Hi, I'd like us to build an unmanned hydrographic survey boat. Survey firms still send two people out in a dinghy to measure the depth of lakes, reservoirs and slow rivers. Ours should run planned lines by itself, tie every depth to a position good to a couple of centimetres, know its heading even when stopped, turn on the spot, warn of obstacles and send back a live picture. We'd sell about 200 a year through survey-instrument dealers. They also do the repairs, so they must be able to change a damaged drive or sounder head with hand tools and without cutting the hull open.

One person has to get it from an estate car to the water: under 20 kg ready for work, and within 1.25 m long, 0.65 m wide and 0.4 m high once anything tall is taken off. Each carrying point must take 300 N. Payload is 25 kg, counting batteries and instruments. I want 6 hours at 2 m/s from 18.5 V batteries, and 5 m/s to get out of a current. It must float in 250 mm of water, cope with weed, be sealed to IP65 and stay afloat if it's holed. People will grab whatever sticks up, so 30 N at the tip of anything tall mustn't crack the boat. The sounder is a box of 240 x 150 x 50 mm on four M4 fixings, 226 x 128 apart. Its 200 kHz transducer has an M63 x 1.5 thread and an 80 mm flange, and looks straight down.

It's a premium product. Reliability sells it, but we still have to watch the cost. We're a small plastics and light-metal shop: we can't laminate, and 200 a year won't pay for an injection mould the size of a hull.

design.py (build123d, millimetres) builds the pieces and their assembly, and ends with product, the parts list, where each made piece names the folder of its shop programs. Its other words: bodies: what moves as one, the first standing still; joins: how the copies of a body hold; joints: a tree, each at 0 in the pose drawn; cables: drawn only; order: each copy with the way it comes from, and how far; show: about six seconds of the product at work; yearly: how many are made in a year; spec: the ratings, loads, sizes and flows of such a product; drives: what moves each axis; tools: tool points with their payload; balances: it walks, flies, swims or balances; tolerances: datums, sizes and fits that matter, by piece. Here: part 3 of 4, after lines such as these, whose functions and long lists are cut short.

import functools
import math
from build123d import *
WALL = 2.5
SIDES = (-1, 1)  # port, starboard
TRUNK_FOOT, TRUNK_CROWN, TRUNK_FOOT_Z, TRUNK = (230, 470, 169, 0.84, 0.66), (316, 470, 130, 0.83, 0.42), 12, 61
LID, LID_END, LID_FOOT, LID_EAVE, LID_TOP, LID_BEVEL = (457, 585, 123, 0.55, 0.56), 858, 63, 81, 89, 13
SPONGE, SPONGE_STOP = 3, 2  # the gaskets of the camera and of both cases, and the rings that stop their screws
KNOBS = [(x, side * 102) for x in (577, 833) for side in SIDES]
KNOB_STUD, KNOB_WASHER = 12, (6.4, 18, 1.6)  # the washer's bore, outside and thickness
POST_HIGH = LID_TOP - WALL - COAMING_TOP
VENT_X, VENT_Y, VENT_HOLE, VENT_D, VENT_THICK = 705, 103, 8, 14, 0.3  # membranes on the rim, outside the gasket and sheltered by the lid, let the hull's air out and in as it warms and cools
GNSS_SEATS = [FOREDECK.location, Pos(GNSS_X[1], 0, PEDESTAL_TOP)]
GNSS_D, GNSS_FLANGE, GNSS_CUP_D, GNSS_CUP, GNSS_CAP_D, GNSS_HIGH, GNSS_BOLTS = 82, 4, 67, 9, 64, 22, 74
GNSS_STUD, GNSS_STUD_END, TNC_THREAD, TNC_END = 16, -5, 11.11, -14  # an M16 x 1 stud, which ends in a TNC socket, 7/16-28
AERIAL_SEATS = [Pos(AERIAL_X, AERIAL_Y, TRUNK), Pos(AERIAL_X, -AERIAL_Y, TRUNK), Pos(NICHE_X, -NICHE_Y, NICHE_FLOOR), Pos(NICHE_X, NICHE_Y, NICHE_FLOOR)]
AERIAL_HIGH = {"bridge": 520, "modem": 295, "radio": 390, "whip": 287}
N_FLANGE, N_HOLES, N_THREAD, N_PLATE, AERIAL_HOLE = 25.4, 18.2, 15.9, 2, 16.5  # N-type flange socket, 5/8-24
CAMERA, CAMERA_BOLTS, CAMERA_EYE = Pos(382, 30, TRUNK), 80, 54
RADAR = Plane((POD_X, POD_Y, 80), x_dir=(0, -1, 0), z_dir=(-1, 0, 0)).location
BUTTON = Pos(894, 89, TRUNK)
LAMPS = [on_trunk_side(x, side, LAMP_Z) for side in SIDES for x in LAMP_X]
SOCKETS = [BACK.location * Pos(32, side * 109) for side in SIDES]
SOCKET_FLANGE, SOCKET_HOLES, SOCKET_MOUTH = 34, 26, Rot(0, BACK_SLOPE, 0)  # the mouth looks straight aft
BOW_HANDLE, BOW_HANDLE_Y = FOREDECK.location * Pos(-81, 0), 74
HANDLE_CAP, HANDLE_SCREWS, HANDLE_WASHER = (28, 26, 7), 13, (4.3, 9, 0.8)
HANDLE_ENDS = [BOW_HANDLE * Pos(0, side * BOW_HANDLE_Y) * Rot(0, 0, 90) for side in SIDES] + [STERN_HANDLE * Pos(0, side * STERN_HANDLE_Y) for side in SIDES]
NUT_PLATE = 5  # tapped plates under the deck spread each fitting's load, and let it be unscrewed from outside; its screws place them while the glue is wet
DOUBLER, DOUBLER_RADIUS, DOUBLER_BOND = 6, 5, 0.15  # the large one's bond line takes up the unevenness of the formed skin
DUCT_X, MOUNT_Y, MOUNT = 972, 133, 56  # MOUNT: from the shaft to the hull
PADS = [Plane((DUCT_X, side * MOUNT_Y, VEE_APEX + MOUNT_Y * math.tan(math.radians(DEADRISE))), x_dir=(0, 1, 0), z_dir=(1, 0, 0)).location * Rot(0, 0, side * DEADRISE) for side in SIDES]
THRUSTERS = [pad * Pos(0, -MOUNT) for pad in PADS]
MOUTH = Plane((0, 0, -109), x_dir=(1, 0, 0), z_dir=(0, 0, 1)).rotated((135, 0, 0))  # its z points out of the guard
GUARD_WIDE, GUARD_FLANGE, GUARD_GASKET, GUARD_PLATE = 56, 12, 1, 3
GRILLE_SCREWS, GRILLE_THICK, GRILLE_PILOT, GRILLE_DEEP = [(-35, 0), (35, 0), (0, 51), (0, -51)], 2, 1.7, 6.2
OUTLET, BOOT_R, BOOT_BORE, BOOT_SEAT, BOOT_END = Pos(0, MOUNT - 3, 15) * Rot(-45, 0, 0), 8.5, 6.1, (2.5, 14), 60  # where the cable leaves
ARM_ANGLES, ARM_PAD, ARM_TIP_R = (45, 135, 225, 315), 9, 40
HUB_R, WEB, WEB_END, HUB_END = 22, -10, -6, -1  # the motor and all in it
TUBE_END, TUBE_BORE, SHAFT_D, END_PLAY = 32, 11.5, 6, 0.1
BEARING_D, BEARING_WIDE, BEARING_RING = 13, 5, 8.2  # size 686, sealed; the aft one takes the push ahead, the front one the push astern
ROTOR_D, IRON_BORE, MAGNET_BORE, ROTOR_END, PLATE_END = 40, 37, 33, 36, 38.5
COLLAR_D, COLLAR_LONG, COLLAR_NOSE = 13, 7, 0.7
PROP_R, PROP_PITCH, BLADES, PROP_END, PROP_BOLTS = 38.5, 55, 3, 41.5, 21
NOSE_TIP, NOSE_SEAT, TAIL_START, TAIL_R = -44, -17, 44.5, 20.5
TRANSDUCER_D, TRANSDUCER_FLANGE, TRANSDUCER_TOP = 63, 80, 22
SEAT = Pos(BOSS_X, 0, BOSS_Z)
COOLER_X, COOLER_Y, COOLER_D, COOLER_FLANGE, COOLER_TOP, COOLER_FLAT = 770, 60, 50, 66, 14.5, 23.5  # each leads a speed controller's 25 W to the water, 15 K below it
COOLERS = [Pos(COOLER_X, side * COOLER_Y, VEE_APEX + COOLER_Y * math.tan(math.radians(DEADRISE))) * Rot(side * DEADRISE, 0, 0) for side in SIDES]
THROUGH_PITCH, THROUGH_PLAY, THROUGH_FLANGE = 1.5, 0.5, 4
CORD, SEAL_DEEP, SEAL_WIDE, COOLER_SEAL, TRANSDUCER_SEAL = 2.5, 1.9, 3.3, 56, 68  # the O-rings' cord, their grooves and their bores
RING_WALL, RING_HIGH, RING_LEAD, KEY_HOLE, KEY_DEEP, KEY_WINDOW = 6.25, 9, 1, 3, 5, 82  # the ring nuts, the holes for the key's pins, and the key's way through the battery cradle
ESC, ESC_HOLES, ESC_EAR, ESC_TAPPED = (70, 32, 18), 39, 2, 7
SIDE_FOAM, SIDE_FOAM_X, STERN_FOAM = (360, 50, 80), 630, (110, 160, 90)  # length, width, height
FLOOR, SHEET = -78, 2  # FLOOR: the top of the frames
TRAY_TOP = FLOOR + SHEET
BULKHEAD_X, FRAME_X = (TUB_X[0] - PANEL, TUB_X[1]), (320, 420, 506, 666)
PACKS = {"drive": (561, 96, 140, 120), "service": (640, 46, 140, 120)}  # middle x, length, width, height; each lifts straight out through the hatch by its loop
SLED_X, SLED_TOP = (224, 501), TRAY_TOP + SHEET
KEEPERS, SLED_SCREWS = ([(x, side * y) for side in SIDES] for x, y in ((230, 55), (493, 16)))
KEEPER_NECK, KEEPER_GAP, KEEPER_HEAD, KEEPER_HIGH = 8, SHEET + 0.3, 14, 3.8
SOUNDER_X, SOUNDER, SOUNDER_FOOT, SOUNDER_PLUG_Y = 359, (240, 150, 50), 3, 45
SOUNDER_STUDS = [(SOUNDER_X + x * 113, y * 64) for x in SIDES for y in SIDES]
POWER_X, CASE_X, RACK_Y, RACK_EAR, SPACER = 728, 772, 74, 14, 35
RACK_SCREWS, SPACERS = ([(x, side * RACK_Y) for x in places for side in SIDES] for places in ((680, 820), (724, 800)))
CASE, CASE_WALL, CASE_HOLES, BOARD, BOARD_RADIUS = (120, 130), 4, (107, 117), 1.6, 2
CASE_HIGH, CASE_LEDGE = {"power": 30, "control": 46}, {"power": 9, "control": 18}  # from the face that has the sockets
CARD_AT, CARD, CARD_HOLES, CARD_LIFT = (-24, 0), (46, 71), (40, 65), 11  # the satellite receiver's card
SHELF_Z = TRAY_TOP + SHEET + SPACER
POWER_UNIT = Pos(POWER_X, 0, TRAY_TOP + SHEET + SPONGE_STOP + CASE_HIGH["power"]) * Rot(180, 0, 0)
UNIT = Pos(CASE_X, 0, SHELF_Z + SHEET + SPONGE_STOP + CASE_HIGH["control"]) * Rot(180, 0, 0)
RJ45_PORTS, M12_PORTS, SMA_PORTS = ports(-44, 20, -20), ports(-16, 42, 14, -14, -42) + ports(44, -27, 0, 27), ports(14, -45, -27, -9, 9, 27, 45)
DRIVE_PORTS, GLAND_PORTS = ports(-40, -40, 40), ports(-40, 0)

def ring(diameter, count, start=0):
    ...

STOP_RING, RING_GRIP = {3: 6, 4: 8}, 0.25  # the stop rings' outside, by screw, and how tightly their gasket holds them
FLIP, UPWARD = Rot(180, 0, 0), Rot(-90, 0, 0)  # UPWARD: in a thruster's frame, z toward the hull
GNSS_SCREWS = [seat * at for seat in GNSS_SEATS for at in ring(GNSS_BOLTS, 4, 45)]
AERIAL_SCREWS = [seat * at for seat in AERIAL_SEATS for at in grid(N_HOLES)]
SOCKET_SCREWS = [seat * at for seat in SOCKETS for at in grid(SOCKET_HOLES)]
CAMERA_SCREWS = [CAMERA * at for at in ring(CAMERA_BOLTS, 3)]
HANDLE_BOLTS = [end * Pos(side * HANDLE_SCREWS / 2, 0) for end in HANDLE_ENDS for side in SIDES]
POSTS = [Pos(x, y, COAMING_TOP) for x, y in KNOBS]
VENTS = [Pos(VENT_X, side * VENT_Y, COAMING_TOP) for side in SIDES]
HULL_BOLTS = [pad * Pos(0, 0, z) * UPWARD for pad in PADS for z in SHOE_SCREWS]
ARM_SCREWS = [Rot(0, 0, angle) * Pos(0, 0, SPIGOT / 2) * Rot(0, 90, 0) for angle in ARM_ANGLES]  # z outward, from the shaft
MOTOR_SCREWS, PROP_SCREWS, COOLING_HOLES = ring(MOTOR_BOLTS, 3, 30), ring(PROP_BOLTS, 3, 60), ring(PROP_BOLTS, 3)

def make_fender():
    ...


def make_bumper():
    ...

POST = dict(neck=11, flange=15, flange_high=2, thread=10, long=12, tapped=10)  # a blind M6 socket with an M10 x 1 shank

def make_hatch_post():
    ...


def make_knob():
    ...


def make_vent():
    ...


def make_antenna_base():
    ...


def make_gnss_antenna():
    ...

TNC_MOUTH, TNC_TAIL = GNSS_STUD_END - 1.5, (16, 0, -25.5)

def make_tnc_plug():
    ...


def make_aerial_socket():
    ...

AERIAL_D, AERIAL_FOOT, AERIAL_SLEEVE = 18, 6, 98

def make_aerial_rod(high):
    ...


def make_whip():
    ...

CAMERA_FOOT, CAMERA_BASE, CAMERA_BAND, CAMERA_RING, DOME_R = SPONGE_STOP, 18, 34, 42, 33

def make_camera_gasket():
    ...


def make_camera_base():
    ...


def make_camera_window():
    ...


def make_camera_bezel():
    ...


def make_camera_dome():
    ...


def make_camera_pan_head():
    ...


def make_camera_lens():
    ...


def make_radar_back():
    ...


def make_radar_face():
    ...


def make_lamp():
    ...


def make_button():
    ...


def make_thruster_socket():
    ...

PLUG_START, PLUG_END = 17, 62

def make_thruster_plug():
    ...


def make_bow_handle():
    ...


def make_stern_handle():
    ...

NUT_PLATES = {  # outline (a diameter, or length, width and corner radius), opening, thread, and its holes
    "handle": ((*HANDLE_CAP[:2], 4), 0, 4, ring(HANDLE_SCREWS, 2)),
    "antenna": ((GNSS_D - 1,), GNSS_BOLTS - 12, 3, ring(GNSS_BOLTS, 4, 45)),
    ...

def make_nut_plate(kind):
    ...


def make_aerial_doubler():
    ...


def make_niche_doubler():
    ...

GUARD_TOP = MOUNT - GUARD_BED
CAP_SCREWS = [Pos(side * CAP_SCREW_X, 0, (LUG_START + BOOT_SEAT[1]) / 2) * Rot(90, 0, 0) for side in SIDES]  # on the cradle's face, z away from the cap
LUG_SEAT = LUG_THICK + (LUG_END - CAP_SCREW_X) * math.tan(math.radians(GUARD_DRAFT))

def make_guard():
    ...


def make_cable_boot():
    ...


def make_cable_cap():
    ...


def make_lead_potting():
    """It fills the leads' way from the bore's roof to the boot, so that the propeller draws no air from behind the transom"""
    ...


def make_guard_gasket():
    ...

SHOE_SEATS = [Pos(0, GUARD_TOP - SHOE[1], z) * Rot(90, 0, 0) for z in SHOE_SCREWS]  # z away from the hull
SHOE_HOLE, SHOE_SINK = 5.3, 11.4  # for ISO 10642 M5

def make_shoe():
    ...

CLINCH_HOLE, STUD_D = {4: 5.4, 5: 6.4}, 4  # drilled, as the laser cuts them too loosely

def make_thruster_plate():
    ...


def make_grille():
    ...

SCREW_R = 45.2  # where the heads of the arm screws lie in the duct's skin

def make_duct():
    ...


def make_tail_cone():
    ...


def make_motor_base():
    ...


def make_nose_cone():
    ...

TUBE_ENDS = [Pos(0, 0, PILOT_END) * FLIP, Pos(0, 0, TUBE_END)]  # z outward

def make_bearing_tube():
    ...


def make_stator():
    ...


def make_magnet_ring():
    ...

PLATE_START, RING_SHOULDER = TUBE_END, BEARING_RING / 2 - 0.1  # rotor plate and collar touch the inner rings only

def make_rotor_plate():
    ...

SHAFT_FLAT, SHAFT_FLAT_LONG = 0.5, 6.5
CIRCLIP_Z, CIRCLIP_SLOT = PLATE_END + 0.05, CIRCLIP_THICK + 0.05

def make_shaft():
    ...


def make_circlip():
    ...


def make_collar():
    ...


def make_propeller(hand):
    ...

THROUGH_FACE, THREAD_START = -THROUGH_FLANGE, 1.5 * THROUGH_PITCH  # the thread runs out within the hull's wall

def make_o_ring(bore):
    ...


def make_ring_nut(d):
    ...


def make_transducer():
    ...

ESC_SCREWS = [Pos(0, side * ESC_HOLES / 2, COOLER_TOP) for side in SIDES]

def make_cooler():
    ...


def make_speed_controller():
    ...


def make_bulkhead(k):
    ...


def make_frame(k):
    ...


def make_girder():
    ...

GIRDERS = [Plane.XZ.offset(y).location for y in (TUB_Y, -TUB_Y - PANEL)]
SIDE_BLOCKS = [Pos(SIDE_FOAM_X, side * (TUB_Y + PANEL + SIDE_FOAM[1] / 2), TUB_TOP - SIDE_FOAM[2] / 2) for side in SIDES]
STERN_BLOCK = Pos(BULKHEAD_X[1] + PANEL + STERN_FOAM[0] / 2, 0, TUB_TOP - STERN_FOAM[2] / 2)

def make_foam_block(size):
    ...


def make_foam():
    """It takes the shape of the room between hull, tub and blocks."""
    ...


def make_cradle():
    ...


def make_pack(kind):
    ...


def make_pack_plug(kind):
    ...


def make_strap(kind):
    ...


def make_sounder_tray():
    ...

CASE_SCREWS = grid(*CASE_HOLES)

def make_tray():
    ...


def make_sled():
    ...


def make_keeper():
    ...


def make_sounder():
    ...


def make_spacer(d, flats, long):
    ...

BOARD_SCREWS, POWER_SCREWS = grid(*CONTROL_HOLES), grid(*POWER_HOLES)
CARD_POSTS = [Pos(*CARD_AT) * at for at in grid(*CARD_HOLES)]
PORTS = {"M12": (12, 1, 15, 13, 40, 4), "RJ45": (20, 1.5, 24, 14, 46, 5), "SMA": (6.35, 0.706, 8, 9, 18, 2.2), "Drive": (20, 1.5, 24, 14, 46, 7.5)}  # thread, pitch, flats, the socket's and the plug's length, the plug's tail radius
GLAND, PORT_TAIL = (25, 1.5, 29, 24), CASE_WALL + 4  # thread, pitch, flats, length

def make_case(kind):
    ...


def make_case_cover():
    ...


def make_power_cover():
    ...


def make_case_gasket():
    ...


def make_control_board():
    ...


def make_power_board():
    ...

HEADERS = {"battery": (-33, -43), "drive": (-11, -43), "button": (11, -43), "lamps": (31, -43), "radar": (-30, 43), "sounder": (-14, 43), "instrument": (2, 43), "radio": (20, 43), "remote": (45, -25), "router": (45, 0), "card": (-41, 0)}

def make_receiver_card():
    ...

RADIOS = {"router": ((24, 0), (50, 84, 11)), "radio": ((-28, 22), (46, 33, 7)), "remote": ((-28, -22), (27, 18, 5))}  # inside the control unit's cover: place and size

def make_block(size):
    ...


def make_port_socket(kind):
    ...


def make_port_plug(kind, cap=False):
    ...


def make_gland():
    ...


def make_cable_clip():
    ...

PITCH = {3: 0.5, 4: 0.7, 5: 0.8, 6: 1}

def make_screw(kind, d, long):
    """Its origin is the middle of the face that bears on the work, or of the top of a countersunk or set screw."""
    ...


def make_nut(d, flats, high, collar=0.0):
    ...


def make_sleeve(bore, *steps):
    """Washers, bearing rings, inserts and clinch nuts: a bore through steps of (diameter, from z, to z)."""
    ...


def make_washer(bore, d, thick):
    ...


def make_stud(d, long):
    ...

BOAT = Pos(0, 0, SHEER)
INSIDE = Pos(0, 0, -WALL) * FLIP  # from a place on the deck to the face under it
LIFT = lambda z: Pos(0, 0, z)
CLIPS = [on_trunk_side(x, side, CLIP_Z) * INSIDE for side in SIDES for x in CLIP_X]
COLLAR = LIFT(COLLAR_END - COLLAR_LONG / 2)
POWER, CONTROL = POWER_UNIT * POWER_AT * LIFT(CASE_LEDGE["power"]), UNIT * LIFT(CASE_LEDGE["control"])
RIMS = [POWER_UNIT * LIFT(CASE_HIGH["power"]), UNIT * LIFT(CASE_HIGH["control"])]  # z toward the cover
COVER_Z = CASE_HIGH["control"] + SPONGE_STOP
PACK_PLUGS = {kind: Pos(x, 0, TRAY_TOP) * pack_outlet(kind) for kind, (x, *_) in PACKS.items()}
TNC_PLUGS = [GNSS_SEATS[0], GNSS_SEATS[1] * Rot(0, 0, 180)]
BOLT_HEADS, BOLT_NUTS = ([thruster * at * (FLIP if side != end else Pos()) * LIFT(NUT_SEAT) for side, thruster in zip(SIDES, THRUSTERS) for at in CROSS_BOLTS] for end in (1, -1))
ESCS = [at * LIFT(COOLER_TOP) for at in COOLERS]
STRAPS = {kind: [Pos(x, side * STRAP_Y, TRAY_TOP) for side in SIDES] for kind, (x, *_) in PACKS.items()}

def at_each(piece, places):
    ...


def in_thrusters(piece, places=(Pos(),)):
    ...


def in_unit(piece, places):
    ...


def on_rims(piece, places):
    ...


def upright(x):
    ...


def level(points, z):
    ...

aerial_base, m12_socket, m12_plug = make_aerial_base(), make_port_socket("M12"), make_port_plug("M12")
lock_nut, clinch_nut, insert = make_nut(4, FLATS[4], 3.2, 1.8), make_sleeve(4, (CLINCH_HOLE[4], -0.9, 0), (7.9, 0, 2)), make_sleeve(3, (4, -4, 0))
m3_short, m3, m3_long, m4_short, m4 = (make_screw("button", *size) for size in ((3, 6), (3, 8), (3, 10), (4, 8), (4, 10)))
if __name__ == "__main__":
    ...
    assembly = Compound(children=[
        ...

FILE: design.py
        *at_each(make_vent(), VENTS),  # Membrane vent
        BOAT * make_fender(),  # Fender-1
        BOAT * make_bumper(),  # Bow bumper-1
        *at_each(make_hatch_post(), POSTS),  # Hatch post
        *at_each(make_nut(10, 16, 5), [at * INSIDE for at in POSTS]),  # Post nut
        *at_each(make_washer(*KNOB_WASHER), level(KNOBS, LID_TOP)),  # Knob washer
        *at_each(make_knob(), level(KNOBS, LID_TOP + KNOB_WASHER[2])),  # Hatch knob
        *at_each(make_antenna_base(), GNSS_SEATS),  # Antenna base
        *at_each(make_gnss_antenna(), GNSS_SEATS),  # Satellite antenna
        *at_each(make_tnc_plug(), TNC_PLUGS),  # Antenna plug
        *at_each(make_aerial_socket(), AERIAL_SEATS),  # Aerial socket
        BOAT * AERIAL_SEATS[0] * aerial_base,  # Bridge aerial base-1
        BOAT * AERIAL_SEATS[0] * make_aerial_rod(AERIAL_HIGH["bridge"]),  # Bridge aerial rod-1
        BOAT * AERIAL_SEATS[1] * aerial_base,  # Modem aerial base-1
        BOAT * AERIAL_SEATS[1] * make_aerial_rod(AERIAL_HIGH["modem"]),  # Modem aerial rod-1
        BOAT * AERIAL_SEATS[2] * aerial_base,  # Radio aerial base-1
        BOAT * AERIAL_SEATS[2] * make_aerial_rod(AERIAL_HIGH["radio"]),  # Radio aerial rod-1
        BOAT * AERIAL_SEATS[3] * make_whip(),  # Whip aerial-1
        BOAT * CAMERA * make_camera_gasket(),  # Camera gasket-1
        *at_each(make_sleeve(4.3, (STOP_RING[4], 0, SPONGE_STOP)), CAMERA_SCREWS),  # Camera stop ring
        BOAT * CAMERA * make_camera_base(),  # Camera base-1
        BOAT * CAMERA * make_camera_window(),  # Camera infrared window-1
        BOAT * CAMERA * make_camera_bezel(),  # Camera bezel-1
        BOAT * CAMERA * make_camera_dome(),  # Camera dome-1
        BOAT * CAMERA * make_camera_pan_head(),  # Camera pan head-1
        BOAT * CAMERA * make_camera_lens(),  # Camera lens-1
        *at_each(m4, [at * INSIDE for at in CAMERA_SCREWS]),  # Camera screw, nylon patch
        BOAT * RADAR * make_radar_back(),  # Radar housing-1
        BOAT * RADAR * make_radar_face(),  # Radar radome-1
        *at_each(make_lamp(), LAMPS),  # Status lamp
        *at_each(make_nut(16, 19, 3), [at * INSIDE for at in LAMPS + [RADAR]] + [at * FLIP for at in GNSS_SEATS]),  # Panel nut
        BOAT * BUTTON * make_button(),  # Power button-1
        BOAT * BUTTON * INSIDE * make_nut(19, 22, 3),  # Button nut-1
        *at_each(make_thruster_socket(), SOCKETS),  # Thruster socket
        *at_each(make_thruster_plug(), [at * SOCKET_MOUTH for at in SOCKETS]),  # Thruster plug
        *at_each(make_screw("button", 3, 12), [at * LIFT(GNSS_FLANGE) for at in GNSS_SCREWS]),  # Antenna screw
        *at_each(make_screw("button", 3, 16), [at * LIFT(N_PLATE) for at in AERIAL_SCREWS]),  # Aerial screw
        *at_each(m3_long, [at * LIFT(N_PLATE) for at in SOCKET_SCREWS]),  # Flange screw
        BOAT * LIFT(TRUNK - WALL - DOUBLER_BOND - DOUBLER) * make_aerial_doubler(),  # Aerial doubler-1
        *at_each(make_niche_doubler(), [at * INSIDE * Rot(0, 0, turn) for at, turn in zip(AERIAL_SEATS[2:], (0, 180))]),  # Niche doubler
        *at_each(make_nut_plate("antenna"), [at * INSIDE for at in GNSS_SEATS]),  # Antenna plate
        *at_each(make_nut_plate("aerial"), [at * INSIDE * LIFT(DOUBLER_BOND + DOUBLER) for at in AERIAL_SEATS[:2]]),  # Aerial plate
        *at_each(make_nut_plate("niche"), [at * INSIDE * LIFT(DOUBLER) for at in AERIAL_SEATS[2:]]),  # Niche plate
        *at_each(make_nut_plate("socket"), [at * INSIDE for at in SOCKETS]),  # Socket plate
        BOAT * BOW_HANDLE * make_bow_handle(),  # Bow handle-1
        BOAT * make_stern_handle(),  # Stern handle-1
        *at_each(make_nut_plate("handle"), [at * INSIDE for at in HANDLE_ENDS]),  # Handle plate
        *at_each(make_washer(*HANDLE_WASHER), [at * LIFT(HANDLE_CAP[2]) for at in HANDLE_BOLTS]),  # Handle washer
        *at_each(make_screw("button", 4, 16), [at * LIFT(HANDLE_CAP[2] + HANDLE_WASHER[2]) for at in HANDLE_BOLTS]),  # Handle screw
        *at_each(make_cable_clip(), CLIPS),  # Cable clip
        *in_thrusters(make_guard()),  # Weed guard
        *in_thrusters(make_cable_boot(), [OUTLET]),  # Cable boot
        *in_thrusters(make_cable_cap(), [OUTLET]),  # Cable cap
        *in_thrusters(insert, [OUTLET * at for at in CAP_SCREWS]),  # Cap insert
        *in_thrusters(m3, [OUTLET * at * LIFT(LUG_SEAT) for at in CAP_SCREWS]),  # Cap screw, nylon patch
        *in_thrusters(make_lead_potting()),  # Lead potting
        *in_thrusters(make_guard_gasket(), [Pos(0, GUARD_TOP) * UPWARD]),  # Guard gasket
        *in_thrusters(make_thruster_plate(), [Pos(0, MOUNT + WALL) * UPWARD]),  # Thruster backing plate
        *at_each(make_sleeve(5, (CLINCH_HOLE[5], -0.9, 0), (8.7, 0, 2)), [at * LIFT(WALL + GUARD_PLATE) for at in HULL_BOLTS]),  # Backing nut
        *in_thrusters(make_shoe()),  # Thruster shoe
        *in_thrusters(make_screw("countersunk", 5, 25), [at * LIFT(1.12 * 5 - SHOE_SINK / 2) for at in SHOE_SEATS]),  # Shoe screw
        *at_each(make_screw("cap", 4, 50), BOLT_HEADS),  # Guard bolt
        *at_each(lock_nut, BOLT_NUTS),  # Guard nut
        *in_thrusters(make_grille(), [MOUTH.location]),  # Intake grille
        *in_thrusters(make_screw("tapping", 2.2, 6.5), [MOUTH.location * at for at in level(GRILLE_SCREWS, GRILLE_THICK)]),  # Grille screw
        *in_thrusters(make_duct()),  # Duct
        *in_thrusters(make_tail_cone()),  # Tail cone
        *in_thrusters(make_motor_base()),  # Motor base
        *in_thrusters(insert, [at * LIFT(ARM_TIP_R) for at in ARM_SCREWS]),  # Arm insert
        *in_thrusters(make_screw("countersunk", 3, 10), [at * LIFT(SCREW_R) for at in ARM_SCREWS]),  # Arm screw, nylon patch
        *in_thrusters(make_nose_cone()),  # Nose cone

        *in_thrusters(make_screw("cap", 3, 16), [at * LIFT(NOSE_SEAT) * FLIP for at in MOTOR_SCREWS]),  # Motor screw, thread lock
        *in_thrusters(make_bearing_tube()),  # Bearing tube
        *in_thrusters(make_sleeve(BEARING_RING + 0.4, (BEARING_D, 0, BEARING_WIDE)), [at * LIFT(-BEARING_WIDE) for at in TUBE_ENDS]),  # Sealed bearing outer ring
        *in_thrusters(make_sleeve(SHAFT_D, (BEARING_RING, 0, BEARING_WIDE)), [at * LIFT(-BEARING_WIDE) for at in TUBE_ENDS]),  # Sealed bearing inner ring
        *in_thrusters(make_stator()),  # Stator
        *in_thrusters(make_magnet_ring()),  # Magnet rotor
        *in_thrusters(make_rotor_plate()),  # Rotor plate
        *in_thrusters(make_shaft()),  # Propeller shaft
        *in_thrusters(make_circlip(), [LIFT(CIRCLIP_Z)]),  # Shaft circlip
        *in_thrusters(make_collar(), [COLLAR]),  # Shaft collar
        *in_thrusters(make_screw("set", 3, 4), [COLLAR * Rot(0, 90, 0) * LIFT(SHAFT_D / 2 - SHAFT_FLAT + 4)]),  # Collar screw, thread lock
        BOAT * THRUSTERS[0] * make_propeller(-1),  # Port propeller-1
        BOAT * THRUSTERS[1] * make_propeller(1),  # Starboard propeller-1
        *in_thrusters(m3, [at * LIFT(PROP_END) for at in PROP_SCREWS]),  # Propeller screw, thread lock
        BOAT * SEAT * make_transducer(),  # Transducer-1
        BOAT * SEAT * LIFT(-SEAL_DEEP / 2) * make_o_ring(TRANSDUCER_SEAL),  # Transducer O-ring-1
        BOAT * SEAT * LIFT(WALL) * make_ring_nut(TRANSDUCER_D),  # Transducer nut-1
        *at_each(make_cooler(), COOLERS),  # Cooler
        *at_each(make_o_ring(COOLER_SEAL), [at * LIFT(-SEAL_DEEP / 2) for at in COOLERS]),  # Cooler O-ring
        *at_each(make_ring_nut(COOLER_D), [at * LIFT(WALL) for at in COOLERS]),  # Cooler nut
        *at_each(make_speed_controller(), ESCS),  # Speed controller
        *at_each(m3, [cooler * at * LIFT(ESC_EAR) for cooler in COOLERS for at in ESC_SCREWS]),  # Controller screw, thread lock
        *at_each(make_girder(), GIRDERS),  # Girder
        BOAT * upright(BULKHEAD_X[0]) * make_bulkhead(0),  # Bow bulkhead-1
        BOAT * upright(BULKHEAD_X[1]) * make_bulkhead(1),  # Stern bulkhead-1
        BOAT * upright(FRAME_X[0]) * make_frame(0),  # First frame-1
        BOAT * upright(FRAME_X[1]) * make_frame(1),  # Second frame-1
        *at_each(make_frame(2), [upright(x) for x in FRAME_X[2:]]),  # Main frame
        BOAT * LIFT(FLOOR) * make_sounder_tray(),  # Sounder tray-1
        BOAT * LIFT(FLOOR) * make_cradle(),  # Battery cradle-1
        BOAT * LIFT(FLOOR) * make_tray(),  # Equipment tray-1
        *at_each(make_foam_block(SIDE_FOAM), SIDE_BLOCKS),  # Side buoyancy block
        BOAT * STERN_BLOCK * make_foam_block(STERN_FOAM),  # Stern buoyancy block-1
        BOAT * make_foam(),  # Buoyancy foam-1
        *at_each(clinch_nut, [at * FLIP for at in level(KEEPERS + SLED_SCREWS + RACK_SCREWS, FLOOR)]),  # Clinch nut
        *at_each(make_keeper(), level(KEEPERS, TRAY_TOP)),  # Sled keeper
        *at_each(m4, level(KEEPERS, TRAY_TOP + KEEPER_HIGH) + level(SLED_SCREWS + RACK_SCREWS, SLED_TOP)),  # Floor screw, thread lock
        BOAT * Pos(PACKS["drive"][0], 0, TRAY_TOP) * make_pack("drive"),  # Drive battery-1
        BOAT * Pos(PACKS["service"][0], 0, TRAY_TOP) * make_pack("service"),  # Service battery-1
        BOAT * PACK_PLUGS["drive"] * make_pack_plug("QS8"),  # Battery plug-1
        BOAT * PACK_PLUGS["service"] * make_pack_plug("XT60"),  # Service plug-1
        *at_each(make_strap("drive"), STRAPS["drive"]),  # Long battery strap
        *at_each(make_strap("service"), STRAPS["service"]),  # Short battery strap
        BOAT * LIFT(TRAY_TOP) * make_sled(),  # Sounder sled-1
        *at_each(make_stud(STUD_D, 12), level(SOUNDER_STUDS + SPACERS, TRAY_TOP)),  # Stud
        BOAT * Pos(SOUNDER_X, 0, SLED_TOP) * make_sounder(),  # Echo sounder-1
        *at_each(lock_nut, level(SOUNDER_STUDS, SLED_TOP + SOUNDER_FOOT)),  # Sounder nut
        BOAT * LIFT(TRAY_TOP) * make_power_cover(),  # Power cover-1
        BOAT * POWER_UNIT * make_case("power"),  # Power case-1
        BOAT * POWER * make_power_board(),  # Power board-1
        *at_each(m3_short, [POWER * at * LIFT(BOARD) for at in POWER_SCREWS]),  # Power board screw, thread lock
        BOAT * POWER_UNIT * GLAND_PORTS[0] * make_gland(),  # Cable gland-1
        *at_each(make_port_socket("Drive"), [POWER_UNIT * at for at in DRIVE_PORTS]),  # Drive socket
        *at_each(make_port_plug("Drive"), [POWER_UNIT * at for at in DRIVE_PORTS]),  # Drive plug
        *at_each(make_spacer(4, 7, SPACER), level(SPACERS, TRAY_TOP + SHEET)),  # Rack spacer, thread lock
        BOAT * LIFT(SHELF_Z) * make_case_cover(),  # Control cover-1
        *at_each(m4, level(SPACERS, SHELF_Z + SHEET)),  # Rack screw, thread lock
        BOAT * UNIT * make_case("control"),  # Control case-1
        *at_each(make_case_gasket(), RIMS),  # Case gasket
        *on_rims(make_sleeve(3.2, (STOP_RING[3], 0, SPONGE_STOP)), CASE_SCREWS),  # Cover stop ring
        *on_rims(m3_long, [at * LIFT(SPONGE_STOP + SHEET) for at in CASE_SCREWS]),  # Cover screw, thread lock
        BOAT * CONTROL * make_control_board(),  # Control board-1
        *at_each(m4_short, [CONTROL * at * LIFT(BOARD) for at in BOARD_SCREWS]),  # Control board screw, thread lock
        *at_each(make_spacer(3, 5, CARD_LIFT), [CONTROL * at * LIFT(BOARD) for at in CARD_POSTS]),  # Card spacer
        BOAT * CONTROL * Pos(*CARD_AT, BOARD + CARD_LIFT) * make_receiver_card(),  # Satellite receiver-1
        *at_each(m3_short, [CONTROL * at * end for end in (FLIP, LIFT(2 * BOARD + CARD_LIFT)) for at in CARD_POSTS]),  # Card screw, thread lock
        BOAT * UNIT * Pos(*RADIOS["router"][0], COVER_Z) * make_block(RADIOS["router"][1]),  # Router-1
        BOAT * UNIT * Pos(*RADIOS["radio"][0], COVER_Z) * make_block(RADIOS["radio"][1]),  # Data radio-1
        BOAT * UNIT * Pos(*RADIOS["remote"][0], COVER_Z) * make_block(RADIOS["remote"][1]),  # Remote control receiver-1
        BOAT * UNIT * M12_PORTS[0] * m12_socket,  # M12 T4 socket-1
        BOAT * UNIT * M12_PORTS[0] * m12_plug,  # M12 T4 plug-1
        BOAT * UNIT * M12_PORTS[1] * m12_socket,  # M12 A12 socket-1
        BOAT * UNIT * M12_PORTS[1] * m12_plug,  # M12 A12 plug-1
        BOAT * UNIT * M12_PORTS[2] * m12_socket,  # M12 A5 socket-1
        BOAT * UNIT * M12_PORTS[2] * m12_plug,  # M12 A5 plug-1
        BOAT * UNIT * M12_PORTS[3] * m12_socket,  # M12 A8 socket-1
        BOAT * UNIT * M12_PORTS[3] * m12_plug,  # M12 A8 plug-1
        BOAT * UNIT * M12_PORTS[4] * m12_socket,  # M12 A5 socket-2
        BOAT * UNIT * M12_PORTS[4] * make_port_plug("M12", cap=True),  # M12 cap-1
        BOAT * UNIT * M12_PORTS[5] * m12_socket,  # M12 D4 socket-1
        BOAT * UNIT * M12_PORTS[5] * m12_plug,  # M12 D4 plug-1
        BOAT * UNIT * M12_PORTS[6] * m12_socket,  # M12 B5 socket-1
        BOAT * UNIT * M12_PORTS[6] * m12_plug,  # M12 B5 plug-1
        *in_unit(make_port_socket("RJ45"), RJ45_PORTS),  # RJ45 socket
        BOAT * UNIT * RJ45_PORTS[0] * make_port_plug("RJ45"),  # RJ45 plug-1
        BOAT * UNIT * RJ45_PORTS[1] * make_port_plug("RJ45", cap=True),  # RJ45 cap-1
        *in_unit(make_port_socket("SMA"), SMA_PORTS),  # SMA socket
        *in_unit(make_port_plug("SMA"), SMA_PORTS),  # SMA plug
    ])


# ---------------------------------------------------------------- the product

X, Y, Z = Vector(1, 0, 0), Vector(0, 1, 0), Vector(0, 0, 1)
YELLOW, BLACK, WHITE, RUBBER, STEEL = "#ffb900 plastic", "#1e1e22 plastic", "#f4f4f2 plastic", "#34353c rubber", "stainless steel"


def names(piece, first, last=None):
    return [f"{piece}-{k}" for k in range(first, (last or first) + 1)]


def share(piece, count, k):
    """The copies of piece that belong to the k-th of several like fittings, count to each."""
    return names(piece, k * count + 1, (k + 1) * count)


def normal(place):
    return place.z_axis.direction


def point(place):
    return list((BOAT * place).position)


def made(folder, material, finish, **more):
    return {"folder": folder, "material": material, "finish": finish, **more}


def bought(name, finish, grams, material=None, **more):
    return {"bought": name, "finish": finish, "grams": grams, **({"material": material} if material else {}), **more}


def stainless(name):
    return {"bought": name, "material": "stainless steel 316", "finish": STEEL}


def thread(male, d, pitch, z0, z1, place=Pos()):
    return {"male": male, "d": d, "pitch": pitch, "from": list((place * LIFT(z0)).position), "to": list((place * LIFT(z1)).position)}


def panel_nut(d, grams):
    return bought(f"panel nut M{d} x 1", STEEL, grams, "stainless steel 316", threads=[thread(False, d, 1, 0, 3)])


def plug_thread(kind):
    d, pitch, _, long, *_ = PORTS[kind]
    return [thread(False, d, pitch, 4, long)]


def port(name, socket, plug, grams):
    kind = name.split()[0]
    d, pitch, _, long, *_ = PORTS[kind]
    finish = "gold" if kind == "SMA" else "nickel"
    return {f"{name} socket": bought(socket, finish, grams, threads=[thread(True, d, pitch, 0, -PORT_TAIL), thread(True, d, pitch, 2.5, long)]),
            f"{name} plug": bought(plug, finish if kind == "SMA" else BLACK, grams, threads=plug_thread(kind))}


def ring_nut(folder, d):
    return made(folder, "acetal (POM)", BLACK, threads=[thread(False, d, THROUGH_PITCH, RING_LEAD, RING_HIGH)])


def o_ring(bore):
    return {"bought": f"ORING {bore}x{CORD}", "material": "rubber EPDM", "finish": "black rubber"}


N_FEMALE = [thread(False, N_THREAD, 1.058, AERIAL_FOOT, 17)]
DOME = "pan-tilt dome camera 3 MP 12 V 6 W IP66, geared stepper motors with home switches"
MOTOR = "frameless brushless outrunner motor 3226, 9 teeth, 12 magnets, epoxy coated, sensorless, 18.5 V 700 W 7000 rpm"
RADAR_UNIT = "millimetre-wave obstacle radar 12 V 2.5 W IP67"
# Keying and poles of each port: no plug fits a socket that would harm it. The sounder and a further instrument, such as a current profiler, have like ports with 12 V, RS-232 and the second pulse.
M12_CODES = {"battery": "T4", "drive": "A12", "sounder": "A5", "radar": "A8", "instrument": "A5", "lamps": "D4", "button": "B5"}
FOAM_LITRES = 10.9
AERIALS = {"Bridge": ("2.4 GHz network bridge", 95), "Modem": ("4G", 45), "Radio": ("UHF data radio", 65)}

pieces = {
    "Hull": made("hull", "ASA", YELLOW),
    "Deck": made("deck", "ASA", YELLOW),
    "Lid": made("lid", "ASA", YELLOW),
    "Deck dowel": stainless("ISO2338 3x6"),
    "Hatch gasket": made("hatch_gasket", "foam", "black foam"),  # this and the gaskets of camera and cases are closed-cell EPDM sponge
    "Membrane vent": bought(f"self-adhesive ePTFE membrane vent {VENT_D} x {VENT_HOLE}, 1.6 litres of air a minute at 7 kPa, IP67", WHITE, 0.1),
    "Fender": bought("EPDM edge trim 16.5 x 12 for flanges of 5 to 7 mm, cut to length", RUBBER, 390, "rubber EPDM"),
    "Bow bumper": made("bow_bumper", "rubber EPDM", RUBBER),
    "Hatch post": made("hatch_post", "stainless steel 316", STEEL, threads=[thread(True, POST["thread"], 1, -2, -POST["long"]), thread(False, 6, 1, POST_HIGH, POST_HIGH - POST["tapped"])]),
    "Post nut": stainless("ISO4035 M10x1"),
    "Knob washer": bought("large washer ISO 7093, 6.4 x 18 x 1.6", STEEL, 2.8, "stainless steel 316"),
    "Hatch knob": bought(f"lobed knob 28 with stainless stud M6 x {KNOB_STUD}", BLACK, 9, "PA6", threads=[thread(True, 6, 1, 0, -KNOB_STUD)]),
    "Antenna base": made("antenna_base", "aluminium 6061-T6", "#e8c23a anodised aluminium"),
    "Satellite antenna": bought("multi-band GNSS antenna 64, 5 V 0.2 W, stud mount, TNC socket, IP67", WHITE, 85, threads=[thread(True, GNSS_STUD, 1, 2, GNSS_STUD_END), thread(True, TNC_THREAD, 0.907, GNSS_STUD_END, TNC_END)]),
    "Antenna plug": bought("angled TNC cable plug 50 ohm", "nickel", 14, threads=[thread(False, TNC_THREAD, 0.907, TNC_MOUTH, TNC_END)]),
    "Aerial socket": bought("sealed N-type flange socket 50 ohm", "nickel", 28, threads=[thread(True, N_THREAD, 1.058, 4, 17)]),
    **{f"{kind} aerial {part}": bought(f"glass-fibre rod aerial, {use}, N plug", finish, weight, **more) for kind, (use, grams) in AERIALS.items()
       for part, finish, weight, more in (("base", BLACK, 45, {"threads": N_FEMALE}), ("rod", "#969db2 plastic", grams, {}))},
    "Whip aerial": bought("remote control whip aerial, N plug", BLACK, 40, threads=N_FEMALE),
    "Camera gasket": made("camera_gasket", "foam", "black foam"),
    "Camera stop ring": bought("spacer ring 8 x 4.3 x 2", STEEL, 0.6, "stainless steel 316"),
    "Camera base": bought(DOME, WHITE, 260, threads=[thread(False, 4, 0.7, CAMERA_FOOT, CAMERA_FOOT + 10, at) for at in ring(CAMERA_BOLTS, 3)]),
    "Camera infrared window": bought(DOME, BLACK, 70),
    "Camera bezel": bought(DOME, WHITE, 35),
    "Camera dome": bought(DOME, "clear", 15, "PC"),
    "Camera pan head": bought(DOME, BLACK, 70),
    "Camera lens": bought(DOME, "#3a3c46 plastic", 60),
    "Camera screw, nylon patch": stainless("ISO7380 M4x10"),
    "Radar housing": bought(RADAR_UNIT, "#e4e4e6 paint", 60, threads=[thread(True, 16, 1, 0, -10)]),
    "Radar radome": bought(RADAR_UNIT, "#36343a plastic", 30),
    "Status lamp": bought("sealed two-colour LED panel lamp 16 mm 12 V 0.5 W IP67", "#f0ece4 plastic", 12, threads=[thread(True, 16, 1, 0, -16)]),
    "Panel nut": panel_nut(16, 3),
    "Power button": bought("latching two-pole push button switch 19 mm 24 V 3 A IP67", STEEL, 30, threads=[thread(True, 19, 1, 0, -18)]),
    "Button nut": panel_nut(19, 3),
    "Thruster socket": bought("sealed three-pole angled flange socket 50 A IP68, keyed", "nickel", 35, threads=[thread(True, 20, 1.5, PLUG_START - 2, 30, SOCKET_MOUTH)]),
    "Thruster plug": bought("sealed three-pole cable plug 50 A IP68 with locking ring, keyed", BLACK, 40, threads=[thread(False, 20, 1.5, PLUG_START, 30)]),
    "Antenna screw": stainless("ISO7380 M3x12"),
    "Aerial screw": stainless("ISO7380 M3x16"),
    "Flange screw": stainless("ISO7380 M3x10"),
    "Aerial doubler": made("aerial_doubler", "ABS", "light grey plastic"),
    "Niche doubler": made("niche_doubler", "ABS", "light grey plastic"),
    **{f"{kind.title()} plate": made(f"{kind}_plate", "aluminium 5052-H32", "anodised aluminium", threads=[thread(False, d, PITCH[d], 0, NUT_PLATE, at) for at in holes]) for kind, (_, _, d, holes) in NUT_PLATES.items()},
    "Bow handle": bought("rubber strap handle 175 with webbing core and end caps", "#222226 rubber", 50, "rubber EPDM"),
    "Stern handle": bought("rubber strap handle 250 with webbing core and end caps", "#222226 rubber", 65, "rubber EPDM"),
    "Handle washer": stainless("ISO7089 M4"),
    "Handle screw": stainless("ISO7380 M4x16"),
    "Cable clip": bought("bonded cable clip 26 with sprung lips", WHITE, 2, "PA6"),
    "Weed guard": made("weed_guard", "ASA", "#2a2a30 plastic"),
    "Cable boot": bought("strain relief boot for 12 mm cable, potted", "#26262a rubber", 4, "rubber EPDM"),
    "Cable cap": made("cable_cap", "PA12", BLACK),
    "Cap insert": stainless("INSERT M3x4"),
    "Cap screw, nylon patch": stainless("ISO7380 M3x8"),
    "Lead potting": bought("soft two-part polyurethane potting resin for use under water, poured", "black rubber", 9),
    "Guard gasket": made("guard_gasket", "rubber EPDM", "black rubber"),
    "Thruster backing plate": made("thruster_plate", "aluminium 5052-H32", "anodised aluminium"),
    "Backing nut": stainless("CLINCH M5"),
    "Thruster shoe": made("thruster_shoe", "acetal (POM)", BLACK),
    "Shoe screw": stainless("ISO10642 M5x25"),
    "Guard bolt": stainless("ISO4762 M4x50"),
    "Guard nut": stainless("ISO10511 M4"),
    "Intake grille": made("intake_grille", "titanium grade 2", "#2c2b2a paint"),
    "Grille screw": stainless("TAPPING 2.2x6.5"),
    "Duct": made("duct", "ASA", WHITE),
    "Tail cone": made("tail_cone", "PA12", BLACK),
    "Motor base": made("motor_base", "PA12", BLACK),
    "Arm insert": stainless("INSERT M3x4"),
    "Arm screw, nylon patch": stainless("ISO10642 M3x10"),
    "Nose cone": made("nose_cone", "PA12", BLACK),
    "Motor screw, thread lock": stainless("ISO4762 M3x16"),
    "Bearing tube": made("bearing_tube", "stainless steel 316", STEEL, threads=[thread(False, 3, 0.5, WEB_END, HUB_END, at) for at in MOTOR_SCREWS]),
    **{f"Sealed bearing {part} ring": {"bought": "BEARING 686", "material": "stainless steel 440C", "finish": STEEL} for part in ("outer", "inner")},  # with two rubber seals and waterproof grease
    "Stator": bought(MOTOR, "copper", 116),
    "Magnet rotor": bought(MOTOR, "nickel", 80),
    "Rotor plate": made("rotor_plate", "stainless steel 316", STEEL, threads=[thread(False, 3, 0.5, PLATE_END, PLATE_START + 1.5, at) for at in PROP_SCREWS]),
    "Propeller shaft": made("propeller_shaft", "stainless steel 316", STEEL),
    "Shaft circlip": stainless("DIN6799 4"),
    "Shaft collar": made("shaft_collar", "stainless steel 316", STEEL, threads=[thread(False, 3, 0.5, COLLAR_D / 2, SHAFT_D / 2, Rot(0, 90, 0))]),
    "Collar screw, thread lock": stainless("ISO4026 M3x4"),
    "Port propeller": made("port_propeller", "PA12", BLACK),
    "Starboard propeller": made("starboard_propeller", "PA12", BLACK),
    "Propeller screw, thread lock": stainless("ISO7380 M3x8"),
    "Transducer": bought("echo sounder transducer 200 kHz 6.5 degrees, through-hull M63, potted", BLACK, 200, threads=[thread(True, TRANSDUCER_D, THROUGH_PITCH, THREAD_START, TRANSDUCER_TOP)]),
    "Transducer O-ring": o_ring(TRANSDUCER_SEAL),
    "Transducer nut": ring_nut("transducer_nut", TRANSDUCER_D),
    "Cooler": made("cooler", "aluminium 6061-T6", "anodised aluminium", threads=[thread(True, COOLER_D, THROUGH_PITCH, THREAD_START, COOLER_TOP), *[thread(False, 3, 0.5, 0, -ESC_TAPPED, at) for at in ESC_SCREWS]]),
    "Cooler O-ring": o_ring(COOLER_SEAL),
    "Cooler nut": ring_nut("cooler_nut", COOLER_D),
    "Speed controller": bought("potted reversing brushless speed controller 25 V 60 A IP67 with current limit and CAN telemetry", "#b02a24 anodised aluminium", 90),
    "Controller screw, thread lock": stainless("ISO7380 M3x8"),
    **{name: made(name.lower().replace(" ", "_"), "ABS", "light grey plastic") for name in ("Girder", "Bow bulkhead", "Stern bulkhead", "First frame", "Second frame", "Main frame")},
    **{name: made(name.lower().replace(" ", "_"), "aluminium 5052-H32", "anodised aluminium") for name in ("Sounder tray", "Battery cradle", "Equipment tray", "Sounder sled", "Power cover", "Control cover")},
    "Side buoyancy block": made("side_block", "foam", "#e6dcb4 foam"),
    "Stern buoyancy block": made("stern_block", "foam", "#e6dcb4 foam"),
    "Buoyancy foam": bought("two-part rigid closed-cell polyurethane buoyancy foam 32 kg/m3, poured", "#e6dcb4 foam", round(32 * FOAM_LITRES), "foam"),
    "Clinch nut": stainless("CLINCH M4"),
    "Sled keeper": made("sled_keeper", "stainless steel 316", STEEL),
    "Floor screw, thread lock": stainless("ISO7380 M4x10"),
    "Drive battery": bought("lithium-ion battery 18.5 V 35 Ah 100 A IP67 with protection board, fuse, thermistor and QS8 socket", "#24405e plastic", 3400),
    "Service battery": bought("lithium-ion battery 18.5 V 15 Ah IP67 with protection board, fuse, thermistor and XT60 socket", "#24405e plastic", 1500),
    "Battery plug": bought("QS8 angled anti-spark cable plug 110 A with two signal pins", BLACK, 30),
    "Service plug": bought("XT60 cable plug 60 A", "yellow plastic", 4),
    "Long battery strap": bought("hook-and-loop strap 20 x 500", "black fabric", 10, "fabric"),
    "Short battery strap": bought("hook-and-loop strap 20 x 400", "black fabric", 8, "fabric"),
    "Stud": stainless("STUD M4x12"),
    "Echo sounder": bought("single-beam echo sounder 200 kHz 12 V 10 W IP67, RS-232", "dark grey paint", 860),
    "Sounder nut": stainless("ISO10511 M4"),
    "Power case": made("power_case", "aluminium 6061-T6", "black anodised aluminium"),
    "Power board": made("power_board", "FR4", "green"),
    "Power board screw, thread lock": stainless("ISO7380 M3x6"),
    "Cable gland": bought("cable gland M25 x 1.5 with a four-hole seal, IP68", BLACK, 18, "PA6", threads=[thread(True, *GLAND[:2], 0, -PORT_TAIL)]),
    **port("Drive", "panel socket M20, 2 poles 50 A and 3 signal poles, IP67", "cable plug M20, 2 poles 50 A and 3 signal poles, IP67", 22),
    "Rack spacer, thread lock": bought(f"hexagon spacer M4 x {SPACER}, female", "aluminium", 4, threads=[thread(False, 4, 0.7, 0, 12), thread(False, 4, 0.7, SPACER, SPACER - 12)]),
    "Rack screw, thread lock": stainless("ISO7380 M4x10"),
    "Control case": made("control_case", "aluminium 6061-T6", "black anodised aluminium"),
    "Case gasket": made("case_gasket", "foam", "black foam"),
    "Cover stop ring": bought("spacer ring 6 x 3.2 x 2", STEEL, 0.3, "stainless steel 316"),
    "Cover screw, thread lock": stainless("ISO7380 M3x10"),
    "Control board": made("control_board", "FR4", "green"),
    "Control board screw, thread lock": stainless("ISO7380 M4x8"),
    "Card spacer": bought("hexagon spacer M3 x 11, female", "nickel", 1.5, threads=[thread(False, 3, 0.5, 0, CARD_LIFT)]),
    "Satellite receiver": bought("dual-antenna RTK GNSS receiver card 46 x 71, 3.3 V 1.5 W", "green", 25),
    "Card screw, thread lock": stainless("ISO7380 M3x6"),
    "Router": bought("router module with 4G modem, 2.4 GHz bridge and Ethernet switch with passive PoE, 12 V 4 W", "aluminium", 50),
    "Data radio": bought("UHF data radio module 410 to 470 MHz, 5 V 2 W, UART", "aluminium", 15),
    "Remote control receiver": bought("remote control receiver 2.4 GHz, 5 V 0.3 W, serial output and separate latching stop output", BLACK, 5),
    **{name: piece for code in M12_CODES.values() for name, piece in port(f"M12 {code}", *[f"M12 {part}, {code[0]}-coded, {code[1:]} poles, IP67" for part in ("panel socket", "cable plug")], 12).items()},
    "M12 cap": bought("M12 sealing cap, IP67", BLACK, 2, threads=plug_thread("M12")),
    **port("RJ45", "RJ45 panel socket M20, IP67", "RJ45 cable plug with screw hood, IP67", 14),
    "RJ45 cap": bought("M20 sealing cap, IP67", BLACK, 4, threads=plug_thread("RJ45")),
    **port("SMA", "SMA bulkhead socket 50 ohm, IP67", "SMA cable plug 50 ohm", 3),
}

PROPELLERS = ("Port propeller-1", "Starboard propeller-1")
SIDE_NAMES = ("port", "starboard")


def put(copies, way=None, travel=20):
    return {"put": [copies] if isinstance(copies, str) else copies, **({"from": list(way), "travel": travel} if way is not None else {})}


def group(name, *steps):
    return {"group": name, "steps": list(steps)}


def thruster_steps(k):
    """Builds the k-th thruster on the bench, from its bearings outward."""
    frame, side, one = THRUSTERS[k], SIDE_NAMES[k], lambda piece: f"{piece}-{k + 1}"
    across, out, over = frame.x_axis.direction, normal(frame * MOUTH.location), (frame * OUTLET).y_axis.direction
    arms = [normal(frame * at) for at in ARM_SCREWS]
    return [
        group(f"{side} rotor", put(one("Rotor plate")), put(one("Propeller shaft"), -X, 14), put(one("Shaft circlip"), -across, 8), put(one("Magnet rotor"), -X, 60)),
        group(f"{side} base", put(one("Motor base")), *[put(insert, way, 8) for insert, way in zip(share("Arm insert", 4, k), arms)]),
        group(f"{side} motor", put(one("Bearing tube")), *[put([f"Sealed bearing {part} ring-{2 * k + n}" for part in ("outer", "inner")], way, 12) for n, way in ((1, -X), (2, X))], put(one("Stator"), X, 35),
              put(f"@{side} rotor", X, 55), put(one("Shaft collar"), -X, 12), put(one("Collar screw, thread lock"), across, 8), put(f"@{side} base", -X, 35), put(one("Nose cone"), -X, 15),
              put(share("Motor screw, thread lock", 3, k), -X, 30), put(PROPELLERS[k], X, 45), put(share("Propeller screw, thread lock", 3, k), X, 12)),
        group(f"{side} duct", put(one("Duct")), put(one("Tail cone"), -X, 65)),
        group(f"{side} cap", put(one("Cable cap")), put(share("Cap insert", 2, k), -over, 8)),
        group(f"{side} thruster", put(one("Weed guard")), put(f"@{side} motor", X, 65), put(one("Cable boot"), over, 20), put(f"@{side} cap", over, 20), put(share("Cap screw, nylon patch", 2, k), -over, 10),
              put(f"@{side} duct", X, 50), *[put(screw, way, 14) for screw, way in zip(share("Arm screw, nylon patch", 4, k), arms)],
              {"put": [one("Lead potting")], "in_place": "poured"},  # tape, laid in through the mouth, closes the roof's hole until the resin has set
              put(one("Intake grille"), -X, 10), put(share("Grille screw", 4, k), out, 10)),
    ]


def hull_steps(k):
    """Seals the k-th shoe onto the bare hull."""
    up, one = PADS[k].y_axis.direction, lambda piece: f"{piece}-{k + 1}"
    return [put(f"@{SIDE_NAMES[k]} backing plate", up, 110), put(one("Guard gasket"), -up), put(one("Thruster shoe"), -up), put(share("Shoe screw", 3, k), -up, 30)]


def through_steps(piece, k, place):
    """A fitting goes into the finished hull from below, with its O-ring in its groove, and its nut comes through the hatch."""
    up, name = normal(place), f"{piece.lower()} {k}"
    return [group(name, put(f"{piece}-{k}"), put(f"{piece} O-ring-{k}", up, 30)), put(f"@{name}", -up, 30), put(f"{piece} nut-{k}", up, 230)]


def hang_steps(k):
    """Hangs the k-th thruster on its shoe; the bolts and the plug are all that holds it to the boat."""
    up, outboard = PADS[k].y_axis.direction, PADS[k].x_axis.direction * SIDES[k]
    return [put(f"@{SIDE_NAMES[k]} thruster", -up, 70), put(share("Guard nut", 3, k), -outboard, 10), put(share("Guard bolt", 3, k), outboard, 55), put(f"Thruster plug-{k + 1}", X)]


def close_steps(k, cover):
    """Closes the k-th case from below."""
    return [put(f"Case gasket-{k + 1}", -Z), put(share("Cover stop ring", 4, k), -Z, 8), put(cover, -Z), put(share("Cover screw, thread lock", 4, k), -Z, 14)]


def washers_of(screws):
    """The screws through a rubber handle have washers."""
    return [screw.replace("screw", "washer") for screw in screws if screw.startswith("Handle")]


def screw_steps(screws, way):
    return [put(copies, way) for copies in (washers_of(screws), screws) if copies]


# What is screwed to the deck from outside: the fitting, its place, its tapped plates and its screws
BOLTED = [
    *[(f"Antenna base-{k + 1}", at, share("Antenna plate", 1, k), share("Antenna screw", 4, k)) for k, at in enumerate(GNSS_SEATS)],
    *[(f"Aerial socket-{k + 1}", at, share("Aerial plate" if k < 2 else "Niche plate", 1, k % 2), share("Aerial screw", 4, k)) for k, at in enumerate(AERIAL_SEATS)],
    *[(f"Thruster socket-{k + 1}", at, share("Socket plate", 1, k), share("Flange screw", 4, k)) for k, at in enumerate(SOCKETS)],
    *[(f"{end} handle-1", HANDLE_ENDS[2 * k], share("Handle plate", 2, k), share("Handle screw", 4, k)) for k, end in enumerate(("Bow", "Stern"))],
]
DOUBLERS = ["Aerial doubler-1", *names("Niche doubler", 1, 2)]
BACKED = dict(zip(names("Aerial plate", 1, 2) + names("Niche plate", 1, 2), [DOUBLERS[0], *DOUBLERS]))  # the plates that lie on a doubler
M12_SOCKETS, M12_PLUGS = ([f"M12 {code} {part}-1" for code in dict.fromkeys(M12_CODES.values())] + [spare] for part, spare in (("socket", "M12 A5 socket-2"), ("plug", "M12 cap-1")))
FRAMES, BULKHEADS, FLOOR_PLATES = ["First frame-1", "Second frame-1", *names("Main frame", 1, 2)], ["Bow bulkhead-1", "Stern bulkhead-1"], ["Sounder tray-1", "Battery cradle-1", "Equipment tray-1"]
MODULES = ["Router-1", "Data radio-1", "Remote control receiver-1"]
CAMERA_PARTS = [f"Camera {part}-1" for part in ("base", "infrared window", "bezel", "dome", "pan head", "lens")]
order = [
    *thruster_steps(0), *thruster_steps(1),
    *[group(f"antenna {k}", put(f"Antenna base-{k}"), put(f"Satellite antenna-{k}", normal(at), 25), put(f"Panel nut-{k + 5}", -normal(at), 20)) for k, at in enumerate(GNSS_SEATS, 1)],
    group("deck", put("Deck-1"), put(names("Hatch post", 1, 4), Z), put(names("Post nut", 1, 4), -Z, 14),
          *[step for k, at in enumerate(LAMPS, 1) for step in (put(f"Status lamp-{k}", normal(at)), put(f"Panel nut-{k}", -normal(at), 16))],
          put(["Radar housing-1", "Radar radome-1"], -X), put("Panel nut-5", X, 12), put("Power button-1", Z, 35), put("Button nut-1", -Z, 30), put(DOUBLERS, -Z, 40),
          *[step for fitting, at, plates, screws in BOLTED for step in (put(fitting.replace("Antenna base-", "@antenna "), normal(at), 30), put(plates, -normal(at), 16), *screw_steps(screws, normal(at)))],
          *[put(f"Antenna plug-{k}", -normal(at), 12) for k, at in enumerate(GNSS_SEATS, 1)],
          put("Camera gasket-1", Z), put(names("Camera stop ring", 1, 3), Z, 8), put(CAMERA_PARTS, Z), put(names("Camera screw, nylon patch", 1, 3), -Z, 14),
          *[put(f"Cable clip-{k}", normal(at), 15) for k, at in enumerate(CLIPS, 1)], put("Hatch gasket-1", Z)),
    *[group(f"{side} backing plate", put(f"Thruster backing plate-{k + 1}"), put(share("Backing nut", 3, k), PADS[k].y_axis.direction, 5)) for k, side in enumerate(SIDE_NAMES)],
    group("bow floor", put("Sounder tray-1"), put(names("Clinch nut", 1, 4), -Z, 5), put(names("Sled keeper", 1, 2), Z, 8), put(names("Floor screw, thread lock", 1, 2), Z, 12), put("Bow bulkhead-1", -X, 8)),
    group("stern floor", put("Equipment tray-1"), put(names("Clinch nut", 5, 8), -Z, 5)),
    group("tub", put("Girder-1"), put([*FRAMES, "Stern bulkhead-1"], Y, 8), *[put(floor, Y, 200) for floor in ("@bow floor", "Battery cradle-1", "@stern floor")], put("Girder-2", Y, 8),
          *[put(f"Side buoyancy block-{k}", side * Y) for k, side in enumerate(SIDES, 1)], put("Stern buoyancy block-1", X, 140)),
    group("sled", put("Sounder sled-1"), put(names("Stud", 1, 4), -Z, 14), put("Echo sounder-1", Z), put(names("Sounder nut", 1, 4), Z, 12)),
    group("power cover", put("Power cover-1"), put(names("Stud", 5, 8), -Z, 14)),
    group("power unit", put("Power case-1"), put(["Cable gland-1", *names("Drive socket", 1, 2)], Z, 12), put("Power board-1", -Z, 30), put(names("Power board screw, thread lock", 1, 4), -Z, 30), *close_steps(0, "@power cover")),
    group("control board", put("Control board-1"), put(names("Card spacer", 1, 4), -Z), put(names("Card screw, thread lock", 1, 4), Z, 10), put("Satellite receiver-1", -Z), put(names("Card screw, thread lock", 5, 8), -Z, 10)),
    group("control cover", put("Control cover-1"), put(MODULES, Z)),
    group("control unit", put("Control case-1"), put([*M12_SOCKETS, *names("RJ45 socket", 1, 2), *names("SMA socket", 1, 6)], Z, 12),
          put("@control board", -Z, 45), put(names("Control board screw, thread lock", 1, 4), -Z, 40), *close_steps(1, "@control cover")),
    group("rack", put("@power unit"), put(names("Rack spacer, thread lock", 1, 4), Z, 14), put("@control unit", Z, 30), put(names("Rack screw, thread lock", 1, 4), Z, 14)),
    put("Hull-1"), *hull_steps(0), *hull_steps(1),
    put("@tub", Z, 140), {"put": ["Buoyancy foam-1"], "in_place": "poured"},
    put(names("Deck dowel", 1, 2), Z, 8), put("@deck", Z, 60), {"put": ["Fender-1"], "in_place": "wound"},  # it is pushed onto the flange, bit by bit
    put("Bow bumper-1", -X, 200), *hang_steps(0), *hang_steps(1),

    # through the hatch
    *through_steps("Transducer", 1, SEAT), *[step for k, at in enumerate(COOLERS, 1) for step in through_steps("Cooler", k, at)],
    put(names("Speed controller", 1, 2), Z, 200), *[{"put": share("Controller screw, thread lock", 2, k), "path": [list(normal(at) * 40), [0, 0, 170]]} for k, at in enumerate(COOLERS)],
    {"put": ["@sled"], "path": [[16, 0, 0], [0, 0, 24], [300, 0, 0], [0, 0, 150]]}, put(names("Floor screw, thread lock", 3, 4), Z, 180),
    {"put": ["@rack"], "path": [[0, 0, 3], [-6, 0, 0], [0, 0, 170]]}, put(names("Floor screw, thread lock", 5, 8), Z, 180),
    put([*M12_PLUGS, "RJ45 plug-1", "RJ45 cap-1", *names("SMA plug", 1, 6), *names("Drive plug", 1, 2)], Z, 130),
    put(["Drive battery-1", "Service battery-1"], Z, 170), {"put": names("Long battery strap", 1, 2) + names("Short battery strap", 1, 2), "in_place": "tied"},  # the straps are threaded through the cradle and closed over the packs
    put(["Battery plug-1", "Service plug-1"], Z, 60),
    put(names("Membrane vent", 1, 2), Z),  # after the leak test, whose air goes in by their holes
    put("Lid-1", Z, 40), put(names("Knob washer", 1, 4), Z), put(names("Hatch knob", 1, 4), Z),
    *[put([f"{kind} aerial base-1", f"{kind} aerial rod-1"], Z) for kind in AERIALS], put("Whip aerial-1", Z),
]

joins = [
    *[[copy, "Hull-1", "glue"] for copy in ["Deck-1", "Fender-1", "Buoyancy foam-1", *FRAMES, *BULKHEADS, *[copy for piece in ("Girder", "Thruster backing plate", "Guard gasket") for copy in names(piece, 1, 2)]]],
    *[[copy, girder, "glue"] for girder in names("Girder", 1, 2) for copy in [*FRAMES, *BULKHEADS, *FLOOR_PLATES, "Buoyancy foam-1"]],
    *[[f"Side buoyancy block-{k}", f"Girder-{k}", "glue"] for k in (1, 2)], ["Stern buoyancy block-1", "Stern bulkhead-1", "glue"],
    *[[frame, plate, "glue"] for frame, plate in zip(FRAMES, ["Sounder tray-1"] * 2 + ["Battery cradle-1"] * 2)],
    *[[dowel, "Hull-1", "press"] for dowel in names("Deck dowel", 1, 2)],
    *[[copy, "Deck-1", "glue"] for copy in ["Hatch gasket-1", "Camera gasket-1", *names("Membrane vent", 1, 2), *names("Cable clip", 1, 4), *DOUBLERS]],
    *[[plate, BACKED.get(plate, "Deck-1"), "glue"] for _, _, plates, _ in BOLTED for plate in plates],
    ["Bow bumper-1", "Fender-1", "glue"],
    # What passes through deck or hull is held by its screws or nut. It is only bedded in a sealant that can be cut free, which also locks the threads
    *[[copy, "Deck-1", "glue"] for copy in [*[fitting for fitting, *_ in BOLTED], *names("Hatch post", 1, 4), *names("Status lamp", 1, 4), "Radar housing-1", "Power button-1"]],
    *[[copy, under, "glue"] for fitting, _, _, screws in BOLTED for screw in screws for copy, under in zip([screw, *washers_of([screw])], [*washers_of([screw]), fitting])],
    *[[f"Shoe screw-{k}", f"Backing nut-{k}", "glue"] for k in range(1, len(HULL_BOLTS) + 1)],
    *[[f"Satellite antenna-{k}", f"Antenna base-{k}", "glue"] for k in (1, 2)],
    *[[f"{kind} aerial rod-1", f"{kind} aerial base-1", "glue"] for kind in AERIALS],  # as they are sold
    *[[module, "Control cover-1", "glue"] for module in MODULES],  # by heat-conducting tape
    *[[f"{a}-{k}", f"{b}-{k}", how] for k in (1, 2) for a, b, how in (("Stator", "Bearing tube", "glue"), ("Magnet rotor", "Rotor plate", "glue"), ("Propeller shaft", "Rotor plate", "press"), ("Tail cone", "Duct", "glue"),
                                                                   ("Cable boot", "Cable cap", "clamp"), ("Lead potting", "Weed guard", "glue"))],
    *[[copy, f"Bearing tube-{k + 1}", "press"] for k in (0, 1) for copy in share("Sealed bearing outer ring", 2, k)],
    *[[copy, f"{host}-{k + 1}", "press"] for piece, count, host in (("Arm insert", 4, "Motor base"), ("Cap insert", 2, "Cable cap")) for k in (0, 1) for copy in share(piece, count, k)],  # knurled, and set with heat
    # self-clinching: the sheet flows into a groove
    *[[copy, sheet, "press"] for piece, count, sheets in (("Clinch nut", 4, ("Sounder tray-1", "Equipment tray-1")), ("Stud", 4, ("Sounder sled-1", "Power cover-1")), ("Backing nut", 3, names("Thruster backing plate", 1, 2)))
      for k, sheet in enumerate(sheets) for copy in share(piece, count, k)],
    # plugs that their sprung pins hold, and that a hand pulls out
    ["Battery plug-1", "Drive battery-1", "press"], ["Service plug-1", "Service battery-1", "press"],
    # the straps close by hook and loop
    *[[strap, held, "tie"] for piece, pack in (("Long battery strap", "Drive battery-1"), ("Short battery strap", "Service battery-1")) for strap in names(piece, 1, 2) for held in (pack, "Battery cradle-1")],
]


def cable(d, finish, *stations):
    """A cable through stations of (point, direction) in the boat's frame."""
    return {"d": d, "finish": finish, "through": [["boat", point(Pos(at)), list(Vector(way).normalized())] for at, way in stations]}


def seen_from(place, *stations):
    return [((place * Pos(at)).position, (Location((0, 0, 0), place.orientation) * Pos(way)).position) for at, way in stations]


def leaving(place, z):
    """The station at which a lead leaves a fitting, z along its axis."""
    return (place * LIFT(z)).position, normal(place) * math.copysign(1, z)


def entering(place, z):
    at, way = leaving(place, z)
    return at, -way


def clipped(side, lane):
    """Forward through both clips of that side."""
    return [((clip * Pos(0, side * lane, 7)).position, -X) for clip in CLIPS[side + 1 : side + 3][::-1]]


def by_lamp(lamp, x):
    return (lamp * Pos(x, 0, -29)).position, -X


M12_AT = dict(zip(M12_CODES, M12_PORTS))
BOARD_TOP = CASE_LEDGE["control"] + BOARD
CARD_TOP, PLUG_HIGH, LUG_HIGH = BOARD_TOP + CARD_LIFT + BOARD + 3.5, 6, 8  # PLUG_HIGH, LUG_HIGH: where a lead leaves a board's socket or terminal
WIRE = {-1: "black rubber", 0: "grey rubber", 1: "red rubber"}


def from_port(kind, place):
    return leaving(UNIT * place, PORTS[kind][4])


def from_m12(use):
    return from_port("M12", M12_AT[use])


def to_header(use):
    return (*HEADERS[use], BOARD_TOP + PLUG_HIGH), -Z
